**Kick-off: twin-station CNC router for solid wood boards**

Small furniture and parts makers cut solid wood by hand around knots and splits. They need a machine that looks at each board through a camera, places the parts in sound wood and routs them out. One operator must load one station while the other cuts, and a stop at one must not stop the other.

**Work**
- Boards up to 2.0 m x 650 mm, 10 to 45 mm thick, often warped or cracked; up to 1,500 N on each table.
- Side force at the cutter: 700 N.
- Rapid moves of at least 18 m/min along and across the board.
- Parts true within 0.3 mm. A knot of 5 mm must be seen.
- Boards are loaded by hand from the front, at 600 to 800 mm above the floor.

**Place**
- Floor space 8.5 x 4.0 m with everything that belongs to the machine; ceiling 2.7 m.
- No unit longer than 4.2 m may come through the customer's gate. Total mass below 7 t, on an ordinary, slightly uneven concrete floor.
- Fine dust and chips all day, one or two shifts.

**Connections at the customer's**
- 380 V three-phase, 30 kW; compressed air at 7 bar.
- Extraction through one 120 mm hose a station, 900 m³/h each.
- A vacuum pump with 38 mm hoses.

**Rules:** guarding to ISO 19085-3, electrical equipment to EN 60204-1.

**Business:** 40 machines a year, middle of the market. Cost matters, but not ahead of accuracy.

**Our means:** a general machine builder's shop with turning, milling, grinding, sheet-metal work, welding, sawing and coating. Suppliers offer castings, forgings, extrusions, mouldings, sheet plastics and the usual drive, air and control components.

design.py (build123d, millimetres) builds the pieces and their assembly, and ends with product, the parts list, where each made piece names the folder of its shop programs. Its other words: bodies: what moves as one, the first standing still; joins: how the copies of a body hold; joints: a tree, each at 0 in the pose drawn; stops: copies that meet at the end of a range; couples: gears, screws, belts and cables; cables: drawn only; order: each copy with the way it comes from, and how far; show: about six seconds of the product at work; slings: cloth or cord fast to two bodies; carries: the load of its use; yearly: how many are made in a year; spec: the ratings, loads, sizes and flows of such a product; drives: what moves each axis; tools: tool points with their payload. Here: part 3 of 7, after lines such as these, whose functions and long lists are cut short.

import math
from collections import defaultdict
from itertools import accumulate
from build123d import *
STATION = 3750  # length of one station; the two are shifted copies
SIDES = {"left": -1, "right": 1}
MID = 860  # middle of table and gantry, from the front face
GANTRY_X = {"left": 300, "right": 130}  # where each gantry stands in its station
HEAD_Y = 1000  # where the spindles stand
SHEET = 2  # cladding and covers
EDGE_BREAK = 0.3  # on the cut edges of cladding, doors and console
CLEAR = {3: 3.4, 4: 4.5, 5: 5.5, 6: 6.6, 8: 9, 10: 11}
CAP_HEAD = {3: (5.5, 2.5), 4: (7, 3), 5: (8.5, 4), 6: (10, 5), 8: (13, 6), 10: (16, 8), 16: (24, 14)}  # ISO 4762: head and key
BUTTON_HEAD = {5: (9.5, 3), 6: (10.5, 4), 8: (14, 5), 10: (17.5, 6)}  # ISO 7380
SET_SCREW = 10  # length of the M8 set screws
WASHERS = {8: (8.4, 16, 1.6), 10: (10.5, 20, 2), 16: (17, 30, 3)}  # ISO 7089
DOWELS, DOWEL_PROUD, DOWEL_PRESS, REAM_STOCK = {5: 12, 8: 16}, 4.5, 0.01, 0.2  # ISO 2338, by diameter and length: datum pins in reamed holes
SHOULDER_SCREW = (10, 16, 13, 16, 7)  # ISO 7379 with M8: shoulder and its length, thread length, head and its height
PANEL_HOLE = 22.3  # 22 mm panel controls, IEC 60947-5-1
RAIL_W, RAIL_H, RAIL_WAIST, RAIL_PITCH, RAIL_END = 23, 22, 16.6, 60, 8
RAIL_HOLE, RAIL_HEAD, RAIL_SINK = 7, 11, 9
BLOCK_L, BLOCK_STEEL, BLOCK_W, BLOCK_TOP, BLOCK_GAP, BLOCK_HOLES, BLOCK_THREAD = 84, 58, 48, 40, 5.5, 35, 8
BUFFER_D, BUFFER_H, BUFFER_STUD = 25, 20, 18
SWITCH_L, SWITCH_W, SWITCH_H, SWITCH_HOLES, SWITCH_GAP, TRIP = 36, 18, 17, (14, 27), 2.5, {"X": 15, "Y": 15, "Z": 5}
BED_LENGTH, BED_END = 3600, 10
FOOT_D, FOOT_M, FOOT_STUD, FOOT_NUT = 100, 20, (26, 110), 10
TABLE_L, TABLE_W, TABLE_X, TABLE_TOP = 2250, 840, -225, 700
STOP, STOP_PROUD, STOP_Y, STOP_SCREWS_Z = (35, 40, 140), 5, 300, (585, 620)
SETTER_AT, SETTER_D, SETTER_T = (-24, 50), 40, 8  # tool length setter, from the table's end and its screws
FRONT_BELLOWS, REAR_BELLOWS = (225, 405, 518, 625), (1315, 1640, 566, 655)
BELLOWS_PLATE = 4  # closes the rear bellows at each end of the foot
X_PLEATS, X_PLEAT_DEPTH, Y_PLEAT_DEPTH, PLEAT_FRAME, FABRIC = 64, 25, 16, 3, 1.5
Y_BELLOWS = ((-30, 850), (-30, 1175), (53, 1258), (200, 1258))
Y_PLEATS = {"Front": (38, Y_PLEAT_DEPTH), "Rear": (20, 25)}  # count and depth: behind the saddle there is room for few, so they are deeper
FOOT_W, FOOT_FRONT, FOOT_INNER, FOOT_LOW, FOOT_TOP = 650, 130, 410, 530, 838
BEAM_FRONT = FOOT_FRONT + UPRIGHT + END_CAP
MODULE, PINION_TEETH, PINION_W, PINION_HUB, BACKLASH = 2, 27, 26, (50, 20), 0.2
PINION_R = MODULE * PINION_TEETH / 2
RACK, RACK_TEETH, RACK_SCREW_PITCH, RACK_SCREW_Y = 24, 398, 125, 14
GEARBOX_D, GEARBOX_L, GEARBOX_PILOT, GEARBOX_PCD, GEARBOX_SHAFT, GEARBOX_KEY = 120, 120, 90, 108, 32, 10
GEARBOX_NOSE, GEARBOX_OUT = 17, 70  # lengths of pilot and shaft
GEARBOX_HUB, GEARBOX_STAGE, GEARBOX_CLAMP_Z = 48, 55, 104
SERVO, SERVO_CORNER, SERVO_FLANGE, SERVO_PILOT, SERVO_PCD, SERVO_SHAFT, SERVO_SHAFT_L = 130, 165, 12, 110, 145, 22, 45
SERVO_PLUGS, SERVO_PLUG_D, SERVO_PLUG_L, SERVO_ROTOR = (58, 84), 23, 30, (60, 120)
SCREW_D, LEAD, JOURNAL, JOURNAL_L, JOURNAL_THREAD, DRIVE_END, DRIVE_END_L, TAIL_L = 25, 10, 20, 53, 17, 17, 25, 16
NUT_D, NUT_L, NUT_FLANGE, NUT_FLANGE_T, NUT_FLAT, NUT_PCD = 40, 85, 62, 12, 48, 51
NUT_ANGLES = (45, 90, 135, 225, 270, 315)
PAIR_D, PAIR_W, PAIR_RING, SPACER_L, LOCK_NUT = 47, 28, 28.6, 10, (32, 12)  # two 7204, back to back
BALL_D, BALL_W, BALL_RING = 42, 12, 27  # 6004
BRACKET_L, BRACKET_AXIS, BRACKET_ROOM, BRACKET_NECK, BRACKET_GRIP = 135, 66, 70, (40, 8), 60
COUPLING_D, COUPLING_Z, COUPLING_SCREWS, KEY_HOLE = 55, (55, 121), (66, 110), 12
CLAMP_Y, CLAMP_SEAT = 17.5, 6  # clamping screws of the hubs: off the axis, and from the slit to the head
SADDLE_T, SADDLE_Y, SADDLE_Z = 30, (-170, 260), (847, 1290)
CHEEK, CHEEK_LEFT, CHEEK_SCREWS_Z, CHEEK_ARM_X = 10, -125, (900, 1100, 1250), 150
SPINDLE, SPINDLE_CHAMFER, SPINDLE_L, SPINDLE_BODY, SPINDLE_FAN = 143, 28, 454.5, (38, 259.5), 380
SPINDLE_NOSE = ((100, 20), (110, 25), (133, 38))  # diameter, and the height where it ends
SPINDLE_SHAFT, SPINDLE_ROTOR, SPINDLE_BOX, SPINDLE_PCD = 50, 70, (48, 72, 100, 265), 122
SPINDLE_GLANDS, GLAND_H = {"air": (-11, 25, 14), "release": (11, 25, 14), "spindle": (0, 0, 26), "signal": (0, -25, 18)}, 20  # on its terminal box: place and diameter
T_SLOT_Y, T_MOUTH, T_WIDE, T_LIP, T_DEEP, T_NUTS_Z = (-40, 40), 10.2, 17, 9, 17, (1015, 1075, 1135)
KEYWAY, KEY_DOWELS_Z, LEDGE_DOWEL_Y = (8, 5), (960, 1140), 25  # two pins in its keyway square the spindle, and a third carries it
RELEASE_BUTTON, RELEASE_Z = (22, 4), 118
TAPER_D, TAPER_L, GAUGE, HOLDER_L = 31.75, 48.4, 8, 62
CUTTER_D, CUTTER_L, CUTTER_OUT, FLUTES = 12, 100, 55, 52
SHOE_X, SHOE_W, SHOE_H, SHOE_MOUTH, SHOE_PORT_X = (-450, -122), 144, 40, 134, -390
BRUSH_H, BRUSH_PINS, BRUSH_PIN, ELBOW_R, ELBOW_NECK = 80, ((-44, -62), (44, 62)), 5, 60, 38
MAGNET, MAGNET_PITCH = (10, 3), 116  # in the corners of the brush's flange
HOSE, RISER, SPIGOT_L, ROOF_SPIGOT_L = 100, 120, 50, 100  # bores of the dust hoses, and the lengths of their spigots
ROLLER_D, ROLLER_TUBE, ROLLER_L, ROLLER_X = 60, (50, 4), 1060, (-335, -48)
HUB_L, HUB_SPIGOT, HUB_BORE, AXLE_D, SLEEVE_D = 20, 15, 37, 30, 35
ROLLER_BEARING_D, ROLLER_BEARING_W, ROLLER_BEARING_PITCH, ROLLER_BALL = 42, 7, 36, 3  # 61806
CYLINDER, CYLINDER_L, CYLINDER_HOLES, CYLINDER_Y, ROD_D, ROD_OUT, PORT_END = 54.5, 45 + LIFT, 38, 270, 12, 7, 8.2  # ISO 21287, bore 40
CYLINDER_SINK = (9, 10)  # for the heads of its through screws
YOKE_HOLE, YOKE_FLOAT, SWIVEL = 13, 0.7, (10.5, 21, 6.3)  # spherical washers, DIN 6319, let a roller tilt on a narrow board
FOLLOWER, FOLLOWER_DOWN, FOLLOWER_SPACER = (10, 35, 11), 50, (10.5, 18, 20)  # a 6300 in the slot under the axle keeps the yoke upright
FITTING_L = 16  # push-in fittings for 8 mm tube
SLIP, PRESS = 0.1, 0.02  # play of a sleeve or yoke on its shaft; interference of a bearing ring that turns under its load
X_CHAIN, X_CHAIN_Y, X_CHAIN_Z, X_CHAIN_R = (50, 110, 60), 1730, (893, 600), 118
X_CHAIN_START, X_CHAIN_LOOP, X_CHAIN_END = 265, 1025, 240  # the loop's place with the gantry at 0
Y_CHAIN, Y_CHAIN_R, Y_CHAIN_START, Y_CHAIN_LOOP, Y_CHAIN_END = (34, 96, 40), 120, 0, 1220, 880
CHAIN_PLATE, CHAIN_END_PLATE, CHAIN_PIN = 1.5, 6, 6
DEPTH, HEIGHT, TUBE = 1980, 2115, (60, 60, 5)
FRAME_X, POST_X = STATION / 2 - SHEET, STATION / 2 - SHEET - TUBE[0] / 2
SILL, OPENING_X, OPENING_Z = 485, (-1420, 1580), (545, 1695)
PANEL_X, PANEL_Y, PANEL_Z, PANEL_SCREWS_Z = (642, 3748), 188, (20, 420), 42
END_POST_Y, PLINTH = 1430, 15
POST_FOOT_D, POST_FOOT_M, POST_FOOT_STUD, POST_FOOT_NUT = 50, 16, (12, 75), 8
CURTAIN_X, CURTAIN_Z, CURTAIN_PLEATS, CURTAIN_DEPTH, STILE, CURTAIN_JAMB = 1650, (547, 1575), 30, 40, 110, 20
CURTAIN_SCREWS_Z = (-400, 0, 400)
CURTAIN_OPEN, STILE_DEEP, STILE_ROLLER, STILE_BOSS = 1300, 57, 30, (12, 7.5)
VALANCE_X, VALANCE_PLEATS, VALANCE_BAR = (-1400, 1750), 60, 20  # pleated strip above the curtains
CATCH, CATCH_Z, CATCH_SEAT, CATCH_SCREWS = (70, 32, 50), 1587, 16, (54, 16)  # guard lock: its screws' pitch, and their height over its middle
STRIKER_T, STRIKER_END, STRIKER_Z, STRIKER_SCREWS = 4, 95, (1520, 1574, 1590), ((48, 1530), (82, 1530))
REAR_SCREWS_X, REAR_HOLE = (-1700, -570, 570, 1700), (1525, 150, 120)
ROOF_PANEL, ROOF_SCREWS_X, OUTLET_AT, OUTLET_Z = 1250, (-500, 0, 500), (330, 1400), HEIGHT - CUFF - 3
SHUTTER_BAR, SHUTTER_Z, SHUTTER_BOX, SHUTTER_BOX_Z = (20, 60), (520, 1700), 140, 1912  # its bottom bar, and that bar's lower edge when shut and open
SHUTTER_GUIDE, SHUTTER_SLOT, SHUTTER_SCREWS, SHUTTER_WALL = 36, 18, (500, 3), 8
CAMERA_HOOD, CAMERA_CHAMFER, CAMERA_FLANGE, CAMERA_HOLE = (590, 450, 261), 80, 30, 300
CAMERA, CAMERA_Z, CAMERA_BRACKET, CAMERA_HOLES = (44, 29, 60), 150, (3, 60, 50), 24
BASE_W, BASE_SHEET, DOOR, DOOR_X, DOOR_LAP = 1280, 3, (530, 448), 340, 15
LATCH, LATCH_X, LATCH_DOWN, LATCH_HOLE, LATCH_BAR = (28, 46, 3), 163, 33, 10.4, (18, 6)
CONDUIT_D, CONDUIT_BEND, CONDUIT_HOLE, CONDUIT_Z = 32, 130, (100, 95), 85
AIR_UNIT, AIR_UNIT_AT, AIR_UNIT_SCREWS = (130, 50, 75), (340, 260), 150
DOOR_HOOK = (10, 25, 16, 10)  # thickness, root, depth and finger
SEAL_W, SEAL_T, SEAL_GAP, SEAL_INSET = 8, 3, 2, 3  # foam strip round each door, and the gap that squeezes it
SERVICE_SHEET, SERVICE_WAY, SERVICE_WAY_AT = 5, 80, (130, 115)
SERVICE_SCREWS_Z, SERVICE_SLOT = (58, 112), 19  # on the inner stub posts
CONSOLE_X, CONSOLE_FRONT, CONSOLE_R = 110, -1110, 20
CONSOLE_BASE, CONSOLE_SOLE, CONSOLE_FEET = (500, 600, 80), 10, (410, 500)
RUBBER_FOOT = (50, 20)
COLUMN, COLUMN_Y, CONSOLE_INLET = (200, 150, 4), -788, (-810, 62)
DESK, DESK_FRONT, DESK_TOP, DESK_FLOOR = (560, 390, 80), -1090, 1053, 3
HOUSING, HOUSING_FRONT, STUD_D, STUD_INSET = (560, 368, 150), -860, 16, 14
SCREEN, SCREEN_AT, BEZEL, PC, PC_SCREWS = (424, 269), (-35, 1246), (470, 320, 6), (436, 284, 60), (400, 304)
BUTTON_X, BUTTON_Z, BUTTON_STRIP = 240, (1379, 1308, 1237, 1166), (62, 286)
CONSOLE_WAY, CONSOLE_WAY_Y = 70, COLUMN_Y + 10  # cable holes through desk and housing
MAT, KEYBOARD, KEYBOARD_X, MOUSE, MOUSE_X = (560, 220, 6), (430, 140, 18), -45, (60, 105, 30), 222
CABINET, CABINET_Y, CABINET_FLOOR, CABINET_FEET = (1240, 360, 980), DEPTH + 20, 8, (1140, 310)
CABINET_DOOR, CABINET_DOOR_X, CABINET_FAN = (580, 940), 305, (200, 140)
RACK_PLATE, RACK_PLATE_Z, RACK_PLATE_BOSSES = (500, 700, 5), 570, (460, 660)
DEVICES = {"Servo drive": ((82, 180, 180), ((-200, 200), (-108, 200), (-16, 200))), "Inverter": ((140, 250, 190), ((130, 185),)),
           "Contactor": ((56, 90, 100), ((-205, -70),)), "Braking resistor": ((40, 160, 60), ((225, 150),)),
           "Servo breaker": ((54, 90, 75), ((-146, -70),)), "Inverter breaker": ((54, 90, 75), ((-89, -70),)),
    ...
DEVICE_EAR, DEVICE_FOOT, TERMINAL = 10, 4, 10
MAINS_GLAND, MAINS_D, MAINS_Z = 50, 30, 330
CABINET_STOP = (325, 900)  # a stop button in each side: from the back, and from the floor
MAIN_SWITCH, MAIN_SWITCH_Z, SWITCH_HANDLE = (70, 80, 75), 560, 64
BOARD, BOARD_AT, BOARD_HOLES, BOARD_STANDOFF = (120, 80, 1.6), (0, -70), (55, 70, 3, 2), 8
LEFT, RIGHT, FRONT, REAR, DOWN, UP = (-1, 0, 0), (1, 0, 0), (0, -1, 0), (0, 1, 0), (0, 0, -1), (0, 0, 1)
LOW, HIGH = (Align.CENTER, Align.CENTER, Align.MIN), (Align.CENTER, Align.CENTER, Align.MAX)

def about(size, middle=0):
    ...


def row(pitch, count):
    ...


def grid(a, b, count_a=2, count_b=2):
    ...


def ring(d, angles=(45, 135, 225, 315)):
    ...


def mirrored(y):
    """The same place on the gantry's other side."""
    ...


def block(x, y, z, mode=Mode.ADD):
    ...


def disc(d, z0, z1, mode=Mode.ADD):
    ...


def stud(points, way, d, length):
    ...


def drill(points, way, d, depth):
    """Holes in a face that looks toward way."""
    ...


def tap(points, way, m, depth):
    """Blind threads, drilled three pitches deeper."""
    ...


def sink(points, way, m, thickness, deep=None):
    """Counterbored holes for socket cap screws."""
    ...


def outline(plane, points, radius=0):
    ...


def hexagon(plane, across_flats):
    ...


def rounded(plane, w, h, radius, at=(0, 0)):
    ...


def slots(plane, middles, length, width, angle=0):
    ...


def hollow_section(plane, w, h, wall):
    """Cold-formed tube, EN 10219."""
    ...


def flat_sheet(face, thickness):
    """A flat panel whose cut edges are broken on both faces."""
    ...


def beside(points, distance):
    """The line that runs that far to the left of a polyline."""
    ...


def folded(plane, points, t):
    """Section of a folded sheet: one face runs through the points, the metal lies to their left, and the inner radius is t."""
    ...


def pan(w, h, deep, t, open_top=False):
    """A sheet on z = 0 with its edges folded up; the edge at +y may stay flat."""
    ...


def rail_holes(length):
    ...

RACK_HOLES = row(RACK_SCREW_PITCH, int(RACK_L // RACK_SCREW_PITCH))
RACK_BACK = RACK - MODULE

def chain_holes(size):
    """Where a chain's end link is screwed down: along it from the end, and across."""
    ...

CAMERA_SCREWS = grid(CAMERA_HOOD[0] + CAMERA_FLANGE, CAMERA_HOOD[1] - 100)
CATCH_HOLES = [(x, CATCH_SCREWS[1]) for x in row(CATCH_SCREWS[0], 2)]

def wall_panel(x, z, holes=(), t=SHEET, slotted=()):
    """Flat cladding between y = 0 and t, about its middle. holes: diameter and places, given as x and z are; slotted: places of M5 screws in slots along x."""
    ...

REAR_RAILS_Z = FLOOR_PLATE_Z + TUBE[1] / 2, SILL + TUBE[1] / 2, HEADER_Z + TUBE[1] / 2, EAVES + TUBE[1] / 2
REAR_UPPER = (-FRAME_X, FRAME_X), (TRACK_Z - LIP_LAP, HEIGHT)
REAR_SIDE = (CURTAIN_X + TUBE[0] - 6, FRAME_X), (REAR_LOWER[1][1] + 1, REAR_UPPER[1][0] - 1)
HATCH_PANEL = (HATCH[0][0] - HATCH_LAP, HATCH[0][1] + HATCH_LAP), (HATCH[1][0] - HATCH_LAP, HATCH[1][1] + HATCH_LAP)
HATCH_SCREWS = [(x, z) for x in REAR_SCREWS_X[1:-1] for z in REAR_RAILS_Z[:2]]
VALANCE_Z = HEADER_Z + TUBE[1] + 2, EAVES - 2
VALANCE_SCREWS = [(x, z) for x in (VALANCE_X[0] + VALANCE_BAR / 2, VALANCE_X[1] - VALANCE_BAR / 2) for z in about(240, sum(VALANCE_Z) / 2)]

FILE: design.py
def make_chip_hatch():
    return wall_panel(*HATCH_PANEL, slotted=HATCH_SCREWS)


def make_rear_upper_panel():
    return wall_panel(*REAR_UPPER, [(CLEAR[6], VALANCE_SCREWS)], slotted=[(u, v) for u in REAR_SCREWS_X for v in REAR_RAILS_Z[2:]])


def make_rear_side_panel():
    return wall_panel(*REAR_SIDE)


ROOF_SCREWS = [(x, y) for x in ROOF_SCREWS_X for y in row(DEPTH - TUBE[0], 2)]


def make_roof_panel():
    with BuildPart() as panel:
        add(flat_sheet(rounded(Plane.XY, ROOF_PANEL - 2, DEPTH - 20, 2), SHEET))
        drill([(x, y, 0) for x, y in ROOF_SCREWS], DOWN, CLEAR[5], SHEET)
    return panel.part


def make_camera_roof():
    """The middle roof panel, open under the camera and for the dust outlet."""
    with BuildPart() as panel:
        add(make_roof_panel())
        drill([(TABLE_X, MID - DEPTH / 2, 0)], DOWN, CAMERA_HOLE, SHEET)
        drill([(TABLE_X + x, MID - DEPTH / 2 + y, 0) for x, y in CAMERA_SCREWS], DOWN, CLEAR[6], SHEET)
        drill([(OUTLET_AT[0], OUTLET_AT[1] - DEPTH / 2, 0)], DOWN, RISER + 0.4, SHEET)
    return panel.part


def camera_hood_edge():
    x, h, c = CAMERA_HOOD[0] / 2, CAMERA_HOOD[2], CAMERA_CHAMFER
    return [(x, 0), (x, h - c), (x - c, h), (c - x, h), (-x, h - c), (-x, 0)]


def make_camera_hood():
    edge, x = camera_hood_edge(), CAMERA_HOOD[0] / 2
    with BuildPart() as hood:
        extrude(folded(Plane.XZ, [(x + CAMERA_FLANGE, SHEET), (x, SHEET), *edge[1:-1], (-x, SHEET), (-x - CAMERA_FLANGE, SHEET)], SHEET), amount=CAMERA_HOOD[1] / 2 - SHEET, both=True)
        drill([(u, v, 0) for u, v in CAMERA_SCREWS], DOWN, CLEAR[6], SHEET)
    return hood.part


def make_camera_hood_end():
    with BuildPart() as end:
        extrude(outline(Plane.XZ, camera_hood_edge(), 2 * SHEET), amount=SHEET / 2, both=True)
    return end.part


def make_camera_bracket():
    """Hangs from the top of the hood, which is z = 0."""
    t, w, reach = CAMERA_BRACKET
    level = CAMERA_Z + CAMERA[2] / 2 - CAMERA_HOOD[2] + SHEET
    with BuildPart() as bracket:
        extrude(folded(Plane.YZ, [(reach, 0), (0, 0), (0, level - 20)], t), amount=w / 2, both=True)
        drill([(x, 0, level) for x in row(CAMERA_HOLES, 2)], FRONT, CLEAR[4], t)
    return bracket.part


# ================================================================ centre base and electrical cabinet

def latch_holes(spots):
    """A hole for the latch's stem, with two wings for its bar."""
    extrude(slots(Plane.XY, spots, LATCH_BAR[0] + 3, LATCH_BAR[1] + 0.6), amount=BASE_SHEET, mode=Mode.SUBTRACT)
    drill([(x, y, 0) for x, y in spots], DOWN, LATCH_HOLE, BASE_SHEET)


def doorway(height):
    """Lower and upper edge of the opening behind a door, from the door's middle."""
    return DOOR_LAP + 3 - height / 2, height / 2 - LATCH_DOWN - DOOR_LAP - 2


def door_frame(size, middles, level):
    """Openings and latch slots for doors in a sheet on z = 0. middles: the doors' x; level: their y."""
    (w, h), (low, high) = size, doorway(size[1])
    for x in middles:
        extrude(rounded(Plane.XY, w - 2 * DOOR_LAP, high - low, 5, (x, level + (low + high) / 2)), amount=BASE_SHEET, mode=Mode.SUBTRACT)
        latch_holes([(x + u, level + h / 2 - LATCH_DOWN) for u in (-LATCH_X, LATCH_X)])


def door(size):
    """A lift-off door on z = 0, with slots for two quarter-turn latches."""
    with BuildPart() as leaf:
        add(flat_sheet(rounded(Plane.XY, *size, 4), BASE_SHEET))
        latch_holes([(x, size[1] / 2 - LATCH_DOWN) for x in (-LATCH_X, LATCH_X)])
    return leaf.part


def make_door_hook():
    """Welded inside a door at z = 0; it stands on the opening's lower edge, and reaches down behind it. Its thread takes an earthing screw."""
    t, root, deep, finger = DOOR_HOOK
    gap = SHEET + SEAL_GAP + 0.2
    with BuildPart() as hook:
        extrude(outline(Plane.YZ, [(0, 0), (0, -gap), (-finger, -gap - 1.5), (-finger, -deep), (root, -deep), (root, 0)]), amount=t / 2, both=True)
        drill([(t / 2, root / 2, -deep / 2 - 1)], RIGHT, 5, t)
    return hook.part


BASE_Z = (PLINTH + SILL) / 2
BASE_DOOR_Z = PLINTH + 2 + DOOR[1] / 2
SERVICE_PANEL = about(BASE_W - 2 * SHEET), (PLINTH + 2 * SHEET, SILL - TUBE[1] - 2)
SERVICE_Y = PANEL_Y + SHEET - SERVICE_SHEET
SERVICE_SCREWS = [(side * (STATION / 2 - POST_X), z) for side in SIDES.values() for z in SERVICE_SCREWS_Z]


def make_centre_base():
    """Its front lies on z = 0, with y upward."""
    with BuildPart() as base:
        add(pan(BASE_W, SILL - PLINTH, PANEL_Y + SHEET, SHEET, open_top=True))
        door_frame(DOOR, (-DOOR_X, DOOR_X), BASE_DOOR_Z - BASE_Z)
        extrude(rounded(Plane.XY, *CONDUIT_HOLE, 4, (0, CONDUIT_Z - BASE_Z)), amount=SHEET, mode=Mode.SUBTRACT)
    return base.part


def make_service_panel():
    """Back of the centre base; it hangs on the two enclosures, and carries the air units. Slots allow for their levelling."""
    units = [(side * AIR_UNIT_AT[0] + x, AIR_UNIT_AT[1]) for side in SIDES.values() for x in row(AIR_UNIT_SCREWS, 2)]
    ways = [(side * SERVICE_WAY_AT[0], SERVICE_WAY_AT[1]) for side in SIDES.values()]
    with BuildPart() as panel:
        add(wall_panel(*SERVICE_PANEL, [(5, units), (SERVICE_WAY, ways)], SERVICE_SHEET))
        extrude(slots(Plane.XZ, [(x, z - sum(SERVICE_PANEL[1]) / 2) for x, z in SERVICE_SCREWS], SERVICE_SLOT, CLEAR[8], 90), amount=-SERVICE_SHEET, mode=Mode.SUBTRACT)
    return panel.part


def make_base_door():
    return door(DOOR)


CABINET_Z = RUBBER_FOOT[1] + CABINET_FLOOR
CABINET_HOLE_X = STATION / 2 - REAR_HOLE[0]


def make_cabinet_shell():
    """Back and sides; the back, toward the machine, lies on y = 0."""
    w, d, h = CABINET
    with BuildPart() as shell:
        extrude(folded(Plane.XY, [(-w / 2, d), (-w / 2, 0), (w / 2, 0), (w / 2, d)], SHEET), amount=h)
        drill([(x, 0, REAR_HOLE[1] - CABINET_Z) for x in (-CABINET_HOLE_X, CABINET_HOLE_X)], FRONT, REAR_HOLE[2], SHEET)
        for way in (LEFT, RIGHT):
            drill([(way[0] * w / 2, d / 2, z) for z in (CABINET_FAN[1], h - CABINET_FAN[1])], way, CABINET_FAN[0] + 0.5, SHEET)
            drill([(way[0] * w / 2, *CABINET_STOP)], way, PANEL_HOLE, SHEET)
        drill([(w / 2, d / 2, MAINS_Z)], RIGHT, MAINS_GLAND + 0.5, SHEET)
        drill([(w / 2, d / 2, MAIN_SWITCH_Z)], RIGHT, PANEL_HOLE, SHEET)
    return shell.part


def make_cabinet_floor():
    with BuildPart() as floor:
        add(flat_sheet(rounded(Plane.XY, CABINET[0], CABINET[1] + SHEET, 2 * SHEET), CABINET_FLOOR))
        drill([(x, y, 0) for x, y in grid(*CABINET_FEET)], DOWN, 8, CABINET_FLOOR)
        drill([(0, 0, 0)], DOWN, 5, CABINET_FLOOR)  # for the earthing screw
    return floor.part


def make_cabinet_top():
    return flat_sheet(rounded(Plane.XY, CABINET[0], CABINET[1] + SHEET, 2 * SHEET), SHEET)


def make_cabinet_front():
    with BuildPart() as front:
        add(flat_sheet(rounded(Plane.XY, CABINET[0], CABINET[2], 1), SHEET))
        door_frame(CABINET_DOOR, (-CABINET_DOOR_X, CABINET_DOOR_X), 0)
    return front.part


def make_cabinet_door():
    return door(CABINET_DOOR)


def device_screws(name):
    (_, h, _), places = DEVICES[name]
    return [(x, y + v) for x, y in places for v in row(h + 2 * DEVICE_EAR, 2)]


BOARD_SCREWS = [(BOARD_AT[0] + x, BOARD_AT[1] + y) for x, y in grid(*BOARD_HOLES)]


def make_mounting_plate():
    """Carries the drives of one station."""
    w, h, t = RACK_PLATE
    with BuildPart() as plate:
        extrude(rounded(Plane.XY, w, h, 5), amount=t)
        drill([(x, y, 0) for x, y in grid(*RACK_PLATE_BOSSES)], DOWN, CLEAR[8], t)
        drill([(x, y, 0) for x, y in sorted({spot for name in DEVICES for spot in device_screws(name)})], DOWN, 5, t)
        drill([(x, y, 0) for x, y in BOARD_SCREWS], DOWN, 3, t)
    return plate.part


def make_output_board():
    """Switches a station's Z brake, two roller valves and lamps."""
    with BuildPart() as board:
        Box(*BOARD, align=LOW)
        drill([(x, y, 0) for x, y in grid(*BOARD_HOLES)], DOWN, 3.2, BOARD[2])
    return board.part


# ================================================================ console

CONSOLE_Y = CONSOLE_FRONT + CONSOLE_BASE[1] / 2
COLUMN_Z = RUBBER_FOOT[1] + CONSOLE_SOLE, DESK_TOP - DESK[2]
CONSOLE_DECK_Z = RUBBER_FOOT[1] + CONSOLE_BASE[2] - SHEET
DESK_Y = DESK_FRONT + DESK[1] / 2
HOUSING_Z = DESK_TOP + HOUSING[1] / 2
HOUSING_STUDS = grid(HOUSING[0] - 2 * STUD_INSET, HOUSING[1] - 2 * STUD_INSET)


def console_outline(size, inset=0):
    return rounded(Plane.XY, size[0] - 2 * inset, size[1] - 2 * inset, CONSOLE_R - inset)


def console_plate(size, t=SHEET, inset=0):
    """Closes a box of the console, on z = 0."""
    return flat_sheet(console_outline(size, inset), t)


def console_rim(size):
    """The sides of such a box: a strip rolled round four corners. Its welded seam lies at the rear or underneath."""
    w, d, deep = size
    with BuildPart() as rim:
        extrude(console_outline(size), amount=deep - SHEET)
        extrude(console_outline(size, SHEET), amount=deep - SHEET, mode=Mode.SUBTRACT)
        chamfer(rim.edges().group_by(Axis.Z)[-1], EDGE_BREAK)
        block(about(0.5, w / 4), (-d / 2, SHEET - d / 2), (0, deep), Mode.SUBTRACT)
    return rim.part


def make_console_base():
    """It stands turned over."""
    with BuildPart() as base:
        add(console_rim(CONSOLE_BASE))
        drill([(-CONSOLE_BASE[0] / 2, CONSOLE_Y - CONSOLE_INLET[0], CONSOLE_DECK_Z - CONSOLE_INLET[1])], LEFT, CONDUIT_D + 8, SHEET)
    return base.part


def make_console_deck():
    with BuildPart() as deck:
        add(console_plate(CONSOLE_BASE))
        extrude(rounded(Plane.XY, COLUMN[0] + 0.6, COLUMN[1] + 0.6, 2 * COLUMN[2], (0, COLUMN_Y - CONSOLE_Y)), amount=SHEET, mode=Mode.SUBTRACT)
    return deck.part


def make_console_sole():
    with BuildPart() as sole:
        add(console_plate(CONSOLE_BASE, CONSOLE_SOLE, SHEET))
        drill([(x, y, 0) for x, y in grid(*CONSOLE_FEET)], DOWN, 8, CONSOLE_SOLE)
    return sole.part


def make_console_column():
    with BuildPart() as column:
        extrude(hollow_section(Plane.XY, *COLUMN), amount=COLUMN_Z[1] - COLUMN_Z[0])
        drill([(-COLUMN[0] / 2, CONSOLE_INLET[0] - COLUMN_Y, CONSOLE_INLET[1] - COLUMN_Z[0])], LEFT, CONDUIT_D + 8, COLUMN[2])
    return column.part


def make_desk_rim():
    return console_rim(DESK)


def desk_plate(t, inset):
    with BuildPart() as plate:
        add(console_plate(DESK, t, inset))
        drill([(0, CONSOLE_WAY_Y - DESK_Y, 0)], DOWN, CONSOLE_WAY, t)
    return plate.part


def make_desk_top():
    return desk_plate(SHEET, 0)


def make_desk_floor():
    return desk_plate(DESK_FLOOR, SHEET)


def make_screen_front():
    """Its face lies on z = 0, with y upward and x to the left."""
    screen = (-SCREEN_AT[0], SCREEN_AT[1] - HOUSING_Z)
    with BuildPart() as front:
        add(console_plate(HOUSING))
        extrude(rounded(Plane.XY, PC[0] + 2, PC[1] + 2, 2, screen), amount=SHEET, mode=Mode.SUBTRACT)
        drill([(screen[0] + x, screen[1] + y, 0) for x, y in grid(*PC_SCREWS)], DOWN, CLEAR[4], SHEET)
        drill([(-BUTTON_X, z - HOUSING_Z, 0) for z in BUTTON_Z], DOWN, PANEL_HOLE, SHEET)
    return front.part


def make_screen_housing():
    with BuildPart() as housing:
        add(console_rim(HOUSING))
        drill([(0, -HOUSING[1] / 2, CONSOLE_WAY_Y - HOUSING_FRONT - SHEET)], FRONT, CONSOLE_WAY, SHEET)
    return housing.part


def make_cover_stud():
    length = HOUSING[2] - SHEET
    with BuildPart() as bar:
        disc(STUD_D, 0, length)
        tap([(0, 0, length)], UP, 6, 14)
    return bar.part


def make_housing_back():
    with BuildPart() as back:
        add(console_plate(HOUSING, inset=0.5))
        drill([(x, y, 0) for x, y in HOUSING_STUDS], DOWN, CLEAR[6], SHEET)
        drill([(x, 130 + y, 0) for x, y in grid(14, 14, 16, 3)], DOWN, 6, SHEET)  # vents
    return back.part


def make_button_strip():
    return wall_panel(about(BUTTON_STRIP[0]), about(BUTTON_STRIP[1], sum(BUTTON_Z) / len(BUTTON_Z)), [(PANEL_HOLE, [(0, z) for z in BUTTON_Z])])


def make_desk_mat():
    with BuildPart() as mat:
        extrude(rounded(Plane.XY, MAT[0], MAT[1], CONSOLE_R), amount=MAT[2])
    return mat.part

# ================================================================ bought: fasteners and bearings

def make_cap_screw(m, length):
    head, key = CAP_HEAD[m]
    with BuildPart() as screw:
        disc(head, 0, m)
        disc(m, -length, 0)
        extrude(hexagon(Plane.XY.offset(m), key), amount=-0.55 * m, mode=Mode.SUBTRACT)
    return screw.part


def make_button_screw(m, length):
    (head, key), high = BUTTON_HEAD[m], 0.55 * m
    with BuildPart() as screw:
        with BuildSketch(Plane.XZ):
            with BuildLine():
                Polyline((0.65 * key, high), (0, high), (0, -length), (m / 2, -length), (m / 2, 0), (head / 2, 0), (head / 2, 0.15 * high))
                RadiusArc((head / 2, 0.15 * high), (0.65 * key, high), -head)
            make_face()
        revolve(axis=Axis.Z)
        extrude(hexagon(Plane.XY.offset(high), key), amount=-0.6 * high, mode=Mode.SUBTRACT)
    return screw.part


def make_set_screw():
    with BuildPart() as screw:
        disc(8, -SET_SCREW, 0)
        extrude(hexagon(Plane.XY, 4), amount=-4, mode=Mode.SUBTRACT)
    return screw.part


def annulus(bore, outer, height):
    with BuildPart() as part:
        disc(outer, 0, height)
        disc(bore, 0, height, Mode.SUBTRACT)
    return part.part


def nut(thread, across_flats, height):
    with BuildPart() as part:
        extrude(hexagon(Plane.XY, across_flats), amount=height)
        disc(thread, 0, height, Mode.SUBTRACT)
    return part.part


def make_washer(m):
    return annulus(*WASHERS[m])


def make_foot_nut():
    return nut(FOOT_M, 30, FOOT_NUT)


def make_post_nut():
    return nut(POST_FOOT_M, 24, POST_FOOT_NUT)


def make_dowel(d):
    with BuildPart() as pin:
        disc(d, 0, DOWELS[d])
        chamfer(pin.edges().filter_by(GeomType.CIRCLE), d / 10)
    return pin.part


def make_swivel_washers():
    return annulus(*SWIVEL)


def make_shoulder_screw():
    """The end of its shoulder is z = 0."""
    d, length, thread, head, high = SHOULDER_SCREW
    with BuildPart() as screw:
        disc(8, -thread, 0)
        disc(d, 0, length)
        disc(head, length, length + high)
        extrude(hexagon(Plane.XY.offset(length + high), 5), amount=-4, mode=Mode.SUBTRACT)
    return screw.part


def make_earth_screw():
    with BuildPart() as screw:
        disc(5, -8, 0)
        disc(11, 0, 2)  # toothed washer and ring lug
        extrude(hexagon(Plane.XY, 8), amount=6)
    return screw.part


def make_follower():
    return annulus(*FOLLOWER)


def make_follower_spacer():
    return annulus(*FOLLOWER_SPACER)


def make_board_standoff():
    with BuildPart() as standoff:
        extrude(hexagon(Plane.XY, 5.5), amount=BOARD_STANDOFF)
        disc(3, -6, 0)
        drill([(0, 0, BOARD_STANDOFF)], UP, 3, 6)
    return standoff.part


def make_bearing_inner_ring():
    return annulus(JOURNAL, BALL_RING, BALL_W)


def make_bearing_outer_ring():
    return annulus(BALL_RING + 0.2, BALL_D, BALL_W)


def ball_track(d, mode=Mode.ADD):
    with Locations((0, 0, ROLLER_BEARING_W / 2)):
        Torus(ROLLER_BEARING_PITCH / 2, d / 2, mode=mode)


def make_roller_inner_ring():
    with BuildPart() as race:
        disc(ROLLER_BEARING_PITCH - 0.6 * ROLLER_BALL, 0, ROLLER_BEARING_W)
        disc(AXLE_D, 0, ROLLER_BEARING_W, Mode.SUBTRACT)
        ball_track(ROLLER_BALL)
    return race.part


def make_roller_outer_ring():
    with BuildPart() as race:
        disc(ROLLER_BEARING_D, 0, ROLLER_BEARING_W)
        disc(ROLLER_BEARING_PITCH + 0.6 * ROLLER_BALL, 0, ROLLER_BEARING_W, Mode.SUBTRACT)
        ball_track(ROLLER_BALL + 0.1, Mode.SUBTRACT)
    return race.part


def make_thrust_inner_rings():
    return annulus(JOURNAL, PAIR_RING, PAIR_W)


def make_thrust_outer_rings():
    return annulus(PAIR_RING + 0.2, PAIR_D, PAIR_W)


def make_bearing_lock_nut():
    d, height = LOCK_NUT
    with BuildPart() as part:
        add(annulus(JOURNAL, d, height))
        with PolarLocations(d / 2, 4):
            Box(4, 4, height, align=LOW, mode=Mode.SUBTRACT)
    return part.part


def levelling_foot(d, m, shoulder, top):
    with BuildPart() as foot:
        with BuildSketch(Plane.XZ):
            Polygon((0, 0), (d / 2, 0), (d / 2, 0.06 * d), (m, 0.16 * d), (0, 0.16 * d), align=None)
        revolve(axis=Axis.Z)
        extrude(hexagon(Plane.XY, m + 4), amount=shoulder)
        disc(m, shoulder, top)
    return foot.part


def make_levelling_foot():
    return levelling_foot(FOOT_D, FOOT_M, *FOOT_STUD)


def make_post_foot():
    return levelling_foot(POST_FOOT_D, POST_FOOT_M, *POST_FOOT_STUD)


def make_rubber_foot():
    d, h = RUBBER_FOOT
    with BuildPart() as foot:
        disc(d, -h, 0)
        fillet(foot.edges().sort_by(Axis.Z)[0], 4)
        disc(8, 0, CONSOLE_SOLE)
    return foot.part


# ================================================================ bought: guides and drives

def rail_section(play=0):
    w, n, h = RAIL_W / 2 + play, RAIL_WAIST / 2 + play, RAIL_H
    half = [(w, 0), (w, 0.45 * h), (n, 0.58 * h), (n, 0.68 * h), (w, 0.8 * h), (w, h - 1 + play), (w - 1, h + play)]
    return outline(Plane.YZ, half + [(-y, z) for y, z in half[::-1]])


def make_rail(length):
    with BuildPart() as rail:
        extrude(rail_section(), amount=length / 2, both=True)
        holes = [(x, 0, RAIL_H) for x in rail_holes(length)]
        drill(holes, UP, RAIL_HOLE, RAIL_H)
        drill(holes, UP, RAIL_HEAD, RAIL_SINK)
    return rail.part


BLOCK_SCREWS = [(x, y, BLOCK_TOP) for x, y in grid(BLOCK_HOLES, BLOCK_HOLES)]


def make_rail_block():
    with BuildPart() as carriage:
        block(about(BLOCK_STEEL), about(BLOCK_W), (BLOCK_GAP, BLOCK_TOP))
        block(about(BLOCK_L), about(BLOCK_W - 1.5), (BLOCK_GAP, BLOCK_TOP - 2))  # end caps with their wipers
        extrude(rail_section(0.1), amount=BLOCK_L / 2, both=True, mode=Mode.SUBTRACT)
        drill(BLOCK_SCREWS, UP, 6, BLOCK_THREAD)
    return carriage.part


def make_buffer():
    with BuildPart() as buffer:
        disc(BUFFER_D, 0, BUFFER_H)
        fillet(buffer.edges().sort_by(Axis.Z)[-1], 2)
        disc(6, -BUFFER_STUD, 0)
    return buffer.part


def make_limit_switch():
    """Senses the steel that passes before its face at x = 0."""
    with BuildPart() as switch:
        extrude(rounded(Plane.XY, SWITCH_L, SWITCH_W, 1.5, (SWITCH_L / 2, 0)), amount=SWITCH_H)
        drill([(x, 0, SWITCH_H) for x in SWITCH_HOLES], UP, CLEAR[4], SWITCH_H)
    return switch.part


def make_rack():
    """Its pitch line is the x axis, and its teeth look to -y."""
    pitch, lean = math.pi * MODULE, math.tan(math.radians(20))
    tip, root = (pitch / 4 - BACKLASH / 2 + lean * y for y in (-MODULE, 1.25 * MODULE))
    teeth = [(x + u, y) for x in row(pitch, RACK_TEETH) for u, y in ((-root, 1.25 * MODULE), (-tip, -MODULE), (tip, -MODULE), (root, 1.25 * MODULE))]
    with BuildPart() as rack:
        extrude(outline(Plane.XY, [*teeth, (teeth[-1][0], RACK_BACK), (teeth[0][0], RACK_BACK)]), amount=RACK)
        sink([(x, RACK_SCREW_Y, RACK) for x in RACK_HOLES], UP, 6, RACK)
    return rack.part


PINION_SET_Z = PINION_W + PINION_HUB[1] / 2


def make_pinion():
    """One tooth looks to +y."""
    pressure = math.radians(20)
    base, involute = PINION_R * math.cos(pressure), lambda a: math.tan(a) - a
    half = lambda r: (math.pi * MODULE - BACKLASH) / 4 / PINION_R + involute(pressure) - involute(math.acos(min(base / r, 1)))
    radii = (PINION_R - 1.25 * MODULE, PINION_R - MODULE / 2, PINION_R + MODULE)
    flank = lambda k, side: [(r * math.cos(a), r * math.sin(a)) for r in radii for a in [math.pi / 2 + math.tau * k / PINION_TEETH + side * half(r)]]
    with BuildPart() as pinion:
        with BuildSketch():
            with BuildLine():
                for k in range(PINION_TEETH):
                    ThreePointArc(*flank(k, -1))
                    Line(flank(k, -1)[-1], flank(k, 1)[-1])
                    ThreePointArc(*flank(k, 1))
                    Line(flank(k, 1)[0], flank(k + 1, -1)[0])
            make_face()
        extrude(amount=PINION_W)
        disc(PINION_HUB[0], PINION_W, PINION_W + PINION_HUB[1])
        disc(GEARBOX_SHAFT, 0, PINION_W + PINION_HUB[1], Mode.SUBTRACT)
        block(about(GEARBOX_KEY), (0, GEARBOX_SHAFT / 2 + 3.3), (0, PINION_W + PINION_HUB[1]), Mode.SUBTRACT)  # keyway, DIN 6885
        drill([(PINION_HUB[0] / 2, 0, PINION_SET_Z)], RIGHT, 8, PINION_HUB[0] / 2)
    return pinion.part


def make_gearbox():
    """Its output face is z = 0, and the motor stands on top."""
    with BuildPart() as case:
        disc(GEARBOX_D, 0, GEARBOX_L)
        disc(GEARBOX_PILOT, -GEARBOX_NOSE, 0)
        extrude(rounded(Plane.XY.offset(GEARBOX_L), SERVO, SERVO, 8), amount=-20)
        disc(GEARBOX_SHAFT + 0.1, -GEARBOX_NOSE, GEARBOX_L, Mode.SUBTRACT)
        disc(GEARBOX_HUB + 0.1, GEARBOX_STAGE - 10, GEARBOX_L, Mode.SUBTRACT)
        disc(GEARBOX_HUB + 6, GEARBOX_CLAMP_Z - KEY_HOLE, GEARBOX_L, Mode.SUBTRACT)
        disc(SERVO_PILOT, GEARBOX_L - 6, GEARBOX_L, Mode.SUBTRACT)
        drill([(x, y, 0) for x, y in ring(GEARBOX_PCD)], DOWN, 8, 16)
        drill([(x, y, GEARBOX_L) for x, y in ring(SERVO_PCD)], UP, 8, 20)
        drill([(-SERVO / 2, CLAMP_Y, GEARBOX_CLAMP_Z)], LEFT, KEY_HOLE, SERVO / 2)
    return case.part


def make_gearbox_output():
    end = -GEARBOX_OUT
    with BuildPart() as shaft:
        disc(GEARBOX_SHAFT, end, GEARBOX_STAGE)
        disc(GEARBOX_HUB, GEARBOX_STAGE - 9.9, GEARBOX_STAGE)
        block(about(GEARBOX_KEY), (0, GEARBOX_SHAFT / 2 + 3), (end + 3, end + 43))
    return shaft.part


def clamp_hub(d, z0, z1, bores, screws):
    """A slit hub with an M5 screw across each slit. bores: diameter, and where each runs from and to; screws: their z."""
    with BuildPart() as hub:
        disc(d, z0, z1)
        for bore, start, end in bores:
            disc(bore, start, end, Mode.SUBTRACT)
            block(about(1.5), (0, d), (start, end), Mode.SUBTRACT)
        drill([(-d / 2, CLAMP_Y, z) for z in screws], LEFT, 9, d / 2 - CLAMP_SEAT)
        drill([(-d / 2, CLAMP_Y, z) for z in screws], LEFT, CLEAR[5], d / 2)
        drill([(0, CLAMP_Y, z) for z in screws], LEFT, 5, d / 2)
    return hub.part


def make_gearbox_input():
    top = GEARBOX_L - 7
    return clamp_hub(GEARBOX_HUB, GEARBOX_STAGE + 0.5, top, [(SERVO_SHAFT, GEARBOX_L - SERVO_SHAFT_L, top)], [GEARBOX_CLAMP_Z])


def make_coupling():
    (z0, z1), middle = COUPLING_Z, sum(COUPLING_Z) / 2
    with BuildPart() as coupling:
        add(clamp_hub(COUPLING_D, z0, z1, [(DRIVE_END, z0, JOURNAL_L + DRIVE_END_L), (SERVO_SHAFT, BRACKET_L - SERVO_SHAFT_L, z1)], COUPLING_SCREWS))
        with Locations((0, 0, middle)), PolarLocations(COUPLING_D / 2, 8, 22.5):  # the spider shows between the jaws
            Box(3, 7, 16, mode=Mode.SUBTRACT)
    return coupling.part


def make_servo(length):
    """Its flange is z = 0, its shaft points down, and its plugs look to +x."""
    with BuildPart() as case:
        with BuildSketch():
            Rectangle(SERVO, SERVO)
            Circle(SERVO_CORNER / 2, mode=Mode.INTERSECT)
        extrude(amount=length - 30)
        with BuildSketch(Plane.XY.offset(SERVO_FLANGE)):  # corners are cut back for the screws
            with PolarLocations(SERVO_PCD / 2 + 12, 4, 45):
                RectangleRounded(42, 42, 10)
        extrude(amount=length, mode=Mode.SUBTRACT)
        disc(SERVO_PILOT, -5, length)
        fillet(case.edges().group_by(Axis.Z)[-1], 6)  # encoder cover
        stud([(SERVO / 2, 0, z) for z in SERVO_PLUGS], RIGHT, SERVO_PLUG_D, SERVO_PLUG_L)
        drill([(x, y, 0) for x, y in ring(SERVO_PCD)], DOWN, CLEAR[8], SERVO_FLANGE)
        disc(SERVO_SHAFT + 0.1, -5, SERVO_ROTOR[1], Mode.SUBTRACT)
        disc(SERVO_ROTOR[0] + 0.1, SERVO_FLANGE - 0.05, SERVO_ROTOR[1] + 0.05, Mode.SUBTRACT)
    return case.part


def make_servo_rotor():
    with BuildPart() as rotor:
        disc(SERVO_SHAFT, -SERVO_SHAFT_L, SERVO_FLANGE)
        disc(SERVO_ROTOR[0], SERVO_FLANGE, SERVO_ROTOR[1])
    return rotor.part


def make_ball_screw(thread, tail=0):
    """Its shoulder is z = 0, and the thread hangs below."""
    with BuildPart() as screw:
        disc(SCREW_D, -thread, 0)
        disc(JOURNAL, 0, JOURNAL_L)
        if tail:
            disc(JOURNAL + PRESS / 2, -thread - tail, -thread)
        disc(DRIVE_END, JOURNAL_L, JOURNAL_L + DRIVE_END_L)
        ends = screw.edges().filter_by(GeomType.CIRCLE).sort_by(Axis.Z)
        chamfer([ends[0], ends[-1]], 0.5)
    return screw.part


def make_ball_nut():
    """Its flange seats with the face z = 0."""
    with BuildPart() as part:
        with BuildSketch():
            Circle(NUT_FLANGE / 2)
            Rectangle(NUT_FLAT, NUT_FLANGE, mode=Mode.INTERSECT)
        extrude(amount=-NUT_FLANGE_T)
        disc(NUT_D, 0, NUT_L - NUT_FLANGE_T)
        chamfer(part.edges().sort_by(Axis.Z)[-1], 0.8)
        disc(SCREW_D + 0.2, -NUT_FLANGE_T, NUT_L, Mode.SUBTRACT)
        drill([(x, y, 0) for x, y in ring(NUT_PCD, NUT_ANGLES)], UP, CLEAR[6], NUT_FLANGE_T)
    return part.part


CYLINDER_SCREWS = [(x, y, CYLINDER_L) for x, y in grid(CYLINDER_HOLES, CYLINDER_HOLES)]


def make_air_cylinder():
    """Stands on z = 0, with its push-in fittings toward -y."""
    with BuildPart() as body:
        extrude(rounded(Plane.XY, CYLINDER, CYLINDER, 5), amount=CYLINDER_L)
        for side in (-1, 1):  # grooves for the reed switches
            block(about(6, side * CYLINDER / 2), about(5.2), (2 * PORT_END, CYLINDER_L - 2 * PORT_END), Mode.SUBTRACT)
        stud([(0, -CYLINDER / 2, z) for z in (PORT_END, CYLINDER_L - PORT_END)], FRONT, 13, FITTING_L)
        drill(CYLINDER_SCREWS, UP, CLEAR[5], CYLINDER_L)
        drill(CYLINDER_SCREWS, UP, *CYLINDER_SINK)
        disc(ROD_D + 0.1, 2 * PORT_END, CYLINDER_L, Mode.SUBTRACT)
    return body.part


def make_piston_rod():
    top = CYLINDER_L + ROD_OUT
    with BuildPart() as rod:
        disc(ROD_D, 2 * PORT_END, top)
        drill([(0, 0, top)], UP, 8, 14)
    return rod.part


def make_roller_cover():
    return annulus(ROLLER_TUBE[0] + 0.1, ROLLER_D, ROLLER_L)


# ================================================================ bought: spindle and tool

SHOE_SCREWS = [(x, y, SPINDLE_NOSE[1][1]) for x, y in ring(SPINDLE_PCD)]


def make_spindle():
    """Its nose is z = 0, and its T-slots look to +x."""
    half, (low, high), (out, wide, box_low, box_high) = SPINDLE / 2, SPINDLE_BODY, SPINDLE_BOX
    with BuildPart() as case:
        with BuildSketch(Plane.XY.offset(low)) as section:
            Rectangle(SPINDLE, SPINDLE)
            chamfer(section.vertices().group_by(Axis.X)[0], SPINDLE_CHAMFER)
            for y in T_SLOT_Y:
                with Locations((half, y)):
                    Rectangle(2 * T_LIP, T_MOUTH, mode=Mode.SUBTRACT)
                with Locations((half - (T_LIP + T_DEEP) / 2, y)):
                    Rectangle(T_DEEP - T_LIP, T_WIDE, mode=Mode.SUBTRACT)
            with Locations((half, 0)):
                Rectangle(2 * KEYWAY[1], KEYWAY[0], mode=Mode.SUBTRACT)
            with Locations(*[(x, y) for x in row(14, 5) for y in (-half, half)]):  # cooling fins
                Rectangle(6, 12, mode=Mode.SUBTRACT)
        extrude(amount=high - low)
        for (d, top), bottom in zip(SPINDLE_NOSE, (0, *(top for _, top in SPINDLE_NOSE))):
            disc(d, bottom, top)
        extrude(rounded(Plane.XY.offset(high), SPINDLE - 2 * T_DEEP - 2, SPINDLE - 10, 20), amount=SPINDLE_FAN - high)  # release cylinder and sensors
        disc(SPINDLE - 2 * T_DEEP - 2, SPINDLE_FAN, SPINDLE_L)
        with Locations((0, 0, SPINDLE_L)), PolarLocations(32, 12):  # grille of the fan
            Box(30, 5, 6, mode=Mode.SUBTRACT)
        block((-half - out, -half), about(wide), (box_low, box_high))  # terminal box
        stud([(-half - out, 0, RELEASE_Z)], LEFT, *RELEASE_BUTTON)  # lets the tool go, at a standstill
        for x, y, d in SPINDLE_GLANDS.values():
            stud([(x - half - out / 2, y, box_high)], UP, d, GLAND_H)
        disc(SPINDLE_SHAFT + 0.1, 0, high, Mode.SUBTRACT)
        disc(SPINDLE_ROTOR + 0.1, box_low - 0.05, high + 0.05, Mode.SUBTRACT)
        drill(SHOE_SCREWS, DOWN, 5, 10)
    return case.part


def taper(mode=Mode.ADD):
    """ISO 30, 7:24, from its gauge line at z = 0."""
    Cone(TAPER_D / 2, (TAPER_D - TAPER_L * 7 / 24) / 2, TAPER_L, align=LOW, mode=mode)


def make_spindle_rotor():
    with BuildPart() as rotor:
        disc(SPINDLE_SHAFT, 0, SPINDLE_BODY[1])
        disc(SPINDLE_ROTOR, SPINDLE_BOX[2], SPINDLE_BODY[1])
        taper(Mode.SUBTRACT)
    return rotor.part


def make_tool_holder():
    end = -GAUGE - HOLDER_L
    with BuildPart() as holder:
        taper()
        disc(TAPER_D, end, 0)
        disc(50, -GAUGE - 16, -GAUGE)
        disc(50, end, end + 23)  # ER32 nut
        with Locations((0, 0, end)), PolarLocations(25, 6):
            Box(6, 6, 12, align=LOW, mode=Mode.SUBTRACT)
        drill([(0, 0, end)], DOWN, CUTTER_D, CUTTER_L - CUTTER_OUT)
    return holder.part


def make_cutter():
    """Its tip is z = 0."""
    with BuildPart() as cutter:
        disc(CUTTER_D, 0, CUTTER_L)
        with PolarLocations(0, 2):
            with Locations((2, 0)):
                Box(CUTTER_D, CUTTER_D, FLUTES, align=(Align.MIN,) * 3, mode=Mode.SUBTRACT)
    return cutter.part


def make_slot_nut():
    """Its shoulders are z = 0, and its neck points up."""
    with BuildPart() as part:
        block(about(22), about(T_WIDE - 0.4), (T_LIP - T_DEEP + 0.5, 0))
        block(about(22), about(T_MOUTH - 0.2), (0, T_LIP - 1))
        disc(8, T_LIP - T_DEEP, T_LIP, Mode.SUBTRACT)
    return part.part


def make_brush():
    """Magnets in its flange hold it on two pins, so it pulls off for a change of tool, or for a brush of another length."""
    with BuildPart() as brush:
        extrude(rounded(Plane.XY, SHOE_MOUTH, SHOE_MOUTH, 5), amount=-DEVICE_FOOT)
        extrude(rounded(Plane.XY, SHOE_MOUTH, SHOE_MOUTH, 38), amount=-BRUSH_H)
        extrude(rounded(Plane.XY, SHOE_MOUTH - 12, SHOE_MOUTH - 12, 32), amount=-BRUSH_H, mode=Mode.SUBTRACT)
        stud([(x, y, 0) for x, y in BRUSH_PINS], UP, BRUSH_PIN, 2 * SHEET)
        drill([(x, y, 0) for x, y in grid(MAGNET_PITCH, MAGNET_PITCH)], UP, MAGNET[0] + SLIP, MAGNET[1])
    return brush.part


def make_magnet():
    with BuildPart() as magnet:
        disc(MAGNET[0], 0, MAGNET[1])
    return magnet.part


def make_shoe_elbow():
    """Rises from z = 0 and opens toward -y."""
    with BuildPart() as elbow:
        with BuildSketch() as bore:
            Circle(HOSE / 2)
            Circle(HOSE / 2 - SHEET, mode=Mode.SUBTRACT)
        revolve(axis=Axis((0, -ELBOW_R, 0), RIGHT), revolution_arc=90)
        extrude(elbow.faces().filter_by(Plane.XZ)[0], amount=ELBOW_NECK, dir=FRONT)
    return elbow.part


def make_tool_setter():
    """Its bracket lies against x = 0, with the screws on y = 0; the table's top is z = 0."""
    (x, y), low, high = SETTER_AT, STOP_SCREWS_Z[0] - TABLE_TOP - 12, STOP_SCREWS_Z[1] - TABLE_TOP + 12
    with BuildPart() as setter:
        block((-SETTER_T, 0), (-14, y + SETTER_D / 2), (low, high))
        block((x - SETTER_D / 2, 0), about(SETTER_D, y), (high - SETTER_T, high))
        stud([(x, y, high)], UP, SETTER_D, -high - 8)
        stud([(x, y, high)], UP, SETTER_D / 2, STOP_PROUD - high)
        drill([(0, 0, z - TABLE_TOP) for z in STOP_SCREWS_Z], RIGHT, CLEAR[8], SETTER_T)
    return setter.part


# ================================================================ bought: bellows, curtains and chains

def bellows(plane, edge, length, pleats, depth):
    """Folded fabric inside an open outline, from the plane along its normal, with a frame at each end."""
    band = lambda at, outer, inner: outline(plane.offset(at), beside(edge, -outer) + beside(edge, -inner)[::-1])
    step = (length - 2 * PLEAT_FRAME) / (2 * pleats)
    folds = [(PLEAT_FRAME + k * step, (depth - FABRIC) * (1 - k % 2)) for k in range(2 * pleats + 1)]
    with BuildPart() as cover:
        loft([band(at, inset, inset + FABRIC) for at, inset in folds], ruled=True)
        for at in (0, length - PLEAT_FRAME):
            extrude(band(at, 0, depth + 1), amount=PLEAT_FRAME, dir=plane.z_dir)
    return cover.part


def x_bellows_span(size, station, end):
    """From the gantry's foot to the bed's end, in the station's x."""
    return sorted((GANTRY_X[station] + SIDES[end] * (FOOT_W / 2 + BELLOWS_PLATE * (size == REAR_BELLOWS)), SIDES[end] * BED_LENGTH / 2))


def make_x_bellows(size, station, end):
    (front, rear, low, top), (x0, x1) = size, x_bellows_span(size, station, end)
    return bellows(Plane.YZ, [(front, low), (front, top), (rear, top), (rear, low)], x1 - x0, X_PLEATS, X_PLEAT_DEPTH)


Y_BELLOWS_SPANS = {"Front": (BEAM_FRONT, HEAD_Y + SADDLE_Y[0] - CHEEK), "Rear": (HEAD_Y + SADDLE_Y[1] + CHEEK, mirrored(BEAM_FRONT))}


def make_y_bellows(end):
    """Both have the same inner edge, which clears the rails and the motor bracket."""
    (y0, y1), (count, depth) = Y_BELLOWS_SPANS[end], Y_PLEATS[end]
    return bellows(Plane.XZ, beside(Y_BELLOWS, depth - Y_PLEAT_DEPTH), y1 - y0, count, depth)


def pleats(length, count, z):
    """Upright folds along x, from x = 0."""
    folds = [(length * k / (2 * count), (CURTAIN_DEPTH - FABRIC) * (k % 2 - 0.5)) for k in range(2 * count + 1)]
    extrude(outline(Plane.XY.offset(z[0]), [(x, y - FABRIC / 2) for x, y in folds] + [(x, y + FABRIC / 2) for x, y in folds[::-1]]), amount=z[1] - z[0])


CURTAIN_H = CURTAIN_Z[1] - CURTAIN_Z[0]


def make_curtain():
    with BuildPart() as curtain:
        pleats(CURTAIN_X - STILE - CURTAIN_JAMB, CURTAIN_PLEATS, about(CURTAIN_H))
    return curtain.part


STILE_Y = DEPTH - TUBE[0] / 2
STRIKER_Y = STILE_Y - STILE_DEEP / 2 - STILE_BOSS[1] - STRIKER_T / 2


def stile_bosses(way):
    return [(x, way[1] * (STILE_DEEP / 2 + STILE_BOSS[1]), z - sum(CURTAIN_Z) / 2) for x, z in STRIKER_SCREWS]


def make_curtain_stile():
    """The leading edge, by which a curtain is drawn; it runs on two rollers in the lower channel. Bosses on either face take the striker."""
    floor = OPENING_Z[0] - sum(CURTAIN_Z) / 2
    with BuildPart() as stile:
        extrude(rounded(Plane.XY, STILE - 2, STILE_DEEP, 3, (STILE / 2 + 1, 0)), amount=CURTAIN_H / 2, both=True)
        extrude(rounded(Plane.XY, STILE - 6, STILE_DEEP - 4, 1, (STILE / 2 + 1, 0)), amount=CURTAIN_H / 2, both=True, mode=Mode.SUBTRACT)
        stud([(STILE / 2 + 1 + x, 1 - STILE_DEEP / 2, floor + STILE_ROLLER / 2) for x in row(STILE - 40, 2)], REAR, STILE_ROLLER, STILE_DEEP - 2)
        stud(stile_bosses(FRONT), REAR, STILE_BOSS[0], STILE_DEEP + 2 * STILE_BOSS[1])
        for way in (FRONT, REAR):
            drill(stile_bosses(way), way, 5, 12)
    return stile.part


def make_curtain_jamb():
    """The fixed edge; it lies against its post at x = 0."""
    with BuildPart() as jamb:
        block((-CURTAIN_JAMB, 0), about(CURTAIN_DEPTH + 10), about(CURTAIN_H))
        sink([(-CURTAIN_JAMB, 0, z) for z in CURTAIN_SCREWS_Z], LEFT, 5, CURTAIN_JAMB)
    return jamb.part


def make_curtain_catch():
    """Its back is z = 0; both strikers run into its slot, where a spring bolts them until a coil lets go."""
    (w, d, h), (_, low, high) = CATCH, STRIKER_Z
    with BuildPart() as catch:
        extrude(rounded(Plane.XY, w, h, 3), amount=d)
        extrude(rounded(Plane.XY.offset(d), w - 30, h - 16, 2), amount=-4, mode=Mode.SUBTRACT)
        block(about(w), (low - 2 - CATCH_Z, high + 2 - CATCH_Z), (0, STRIKER_T + 3), Mode.SUBTRACT)
        sink([(x, y, d) for x, y in CATCH_HOLES], UP, 5, d, d - CATCH_SEAT)
    return catch.part


SHUTTER_HALF = (OPENING_X[1] - OPENING_X[0] + TUBE[0]) / 2
SHUTTER_HOLES = [(x, SHUTTER_WALL, sum(OPENING_Z) / 2 + z) for x in (-SHUTTER_HALF, SHUTTER_HALF) for z in row(*SHUTTER_SCREWS)]
SHUTTER_SPAN = 2 * (SHUTTER_HALF + 10 - SHUTTER_GUIDE + SHUTTER_SLOT)


def make_roller_door():
    """Box and guides; their backs are y = 0."""
    (t, h), (shut, wide_open), half, y = SHUTTER_BAR, SHUTTER_Z, SHUTTER_HALF + 10, SHUTTER_GUIDE / 2
    with BuildPart() as door_:
        for side in (-1, 1):
            block((side * (half - SHUTTER_GUIDE), side * half), (0, SHUTTER_GUIDE), (shut - 20, SHUTTER_BOX_Z))
        extrude(rounded(Plane.YZ, SHUTTER_BOX, SHUTTER_BOX, 3, (SHUTTER_BOX / 2, SHUTTER_BOX_Z + SHUTTER_BOX / 2)), amount=half, both=True)
        block(about(SHUTTER_SPAN), about(t + 1, y), (shut, wide_open + h), Mode.SUBTRACT)  # way of the bar
        block(about(SHUTTER_SPAN), about(t / 2, y), (shut, SHUTTER_BOX_Z + 10), Mode.SUBTRACT)  # way of the slats
        sink([(x, SHUTTER_GUIDE, z) for x, _, z in SHUTTER_HOLES], REAR, 6, SHUTTER_GUIDE, SHUTTER_GUIDE - SHUTTER_WALL)
    return door_.part


def make_door_bar():
    """The roller door's lowest slat, with its safety edge."""
    t, h = SHUTTER_BAR
    with BuildPart() as bar:
        extrude(rounded(Plane.YZ, t, h, 2, (SHUTTER_GUIDE / 2, h / 2)), amount=SHUTTER_SPAN / 2 - 0.5, both=True)
    return bar.part


VALANCE_HOLES = [(x - VALANCE_X[0] - VALANCE_BAR, CURTAIN_DEPTH / 2, z - VALANCE_Z[0]) for x, z in VALANCE_SCREWS]


def make_valance():
    length, height = VALANCE_X[1] - VALANCE_X[0] - 2 * VALANCE_BAR, VALANCE_Z[1] - VALANCE_Z[0]
    with BuildPart() as valance:
        pleats(length, VALANCE_PLEATS, (0, height))
        for x in (-VALANCE_BAR, length):
            block((x, x + VALANCE_BAR), about(CURTAIN_DEPTH), (0, height))
        drill(VALANCE_HOLES, REAR, 6, 12)
    return valance.part


def chain_pins(size, loop, radius, end):
    """The pins of a chain whose end link starts at the origin; it turns back round a loop that far along x, and its other end link starts at end."""
    pitch = size[2]
    way = [Vector(pitch, 0), *(Vector(loop, radius) + Vector(0, -radius).rotate(Axis.Z, a) for a in range(0, 181, 5)), Vector(end[0] + 2 * pitch, end[1]), Vector(end[0] + pitch, end[1])]
    marks = [0, *accumulate((b - a).length for a, b in zip(way, way[1:]))]
    count = 2 * round(marks[-1] / pitch / 2 - 0.5) + 1

    def pin(at):
        k = max(k for k, mark in enumerate(marks[:-1]) if mark <= at)
        return way[k] + (way[k + 1] - way[k]).normalized() * (at - marks[k])

    return [pin(marks[-1] * k / count) for k in range(count + 1)]


def x_chain_end(station):
    return GANTRY_X[station] + X_CHAIN_START - X_CHAIN_END, X_CHAIN_Z[0] - X_CHAIN_Z[1]


def x_chain_loop(station):
    return X_CHAIN_LOOP + GANTRY_X[station] / 2 - X_CHAIN_END


Y_CHAIN_TOW = HEAD_Y + Y_CHAIN_START - Y_CHAIN_END, 2 * Y_CHAIN_R


def chain(size, pins):
    """Cable chain in the XZ plane: outer and inner side plates, and cross bars."""
    h, w, pitch = size
    links = [(Location((a + b) / 2, math.degrees(math.atan2((b - a).Y, (b - a).X))), (b - a).length) for a, b in zip(pins, pins[1:])]
    with BuildPart() as part:
        for layer in (0, 1):
            with BuildSketch() as plates:
                for place, length in links[layer::2]:
                    with Locations(place):
                        SlotCenterToCenter(length, h - 2)
            for y in (w / 2 - (layer + 1) * CHAIN_PLATE, layer * CHAIN_PLATE - w / 2):
                extrude(Plane.XZ.offset(y) * plates.sketch, amount=CHAIN_PLATE, dir=FRONT)
        with BuildSketch(Plane.XZ) as bars:
            with Locations(*[place for place, _ in links]), GridLocations(0, h - CHAIN_PLATE - 1, 1, 2):
                Rectangle(pitch / 2, CHAIN_PLATE)
        extrude(bars.sketch, amount=w / 2 - CHAIN_PLATE / 2, both=True)
        drill([(pin.X, w / 2, pin.Y) for pin in (pins[0], pins[-1])], REAR, CHAIN_PIN + 0.2, w)
    return part.part


def chain_screws(size):
    return [(x, y, -size[0] / 2) for x, y in chain_holes(size)]
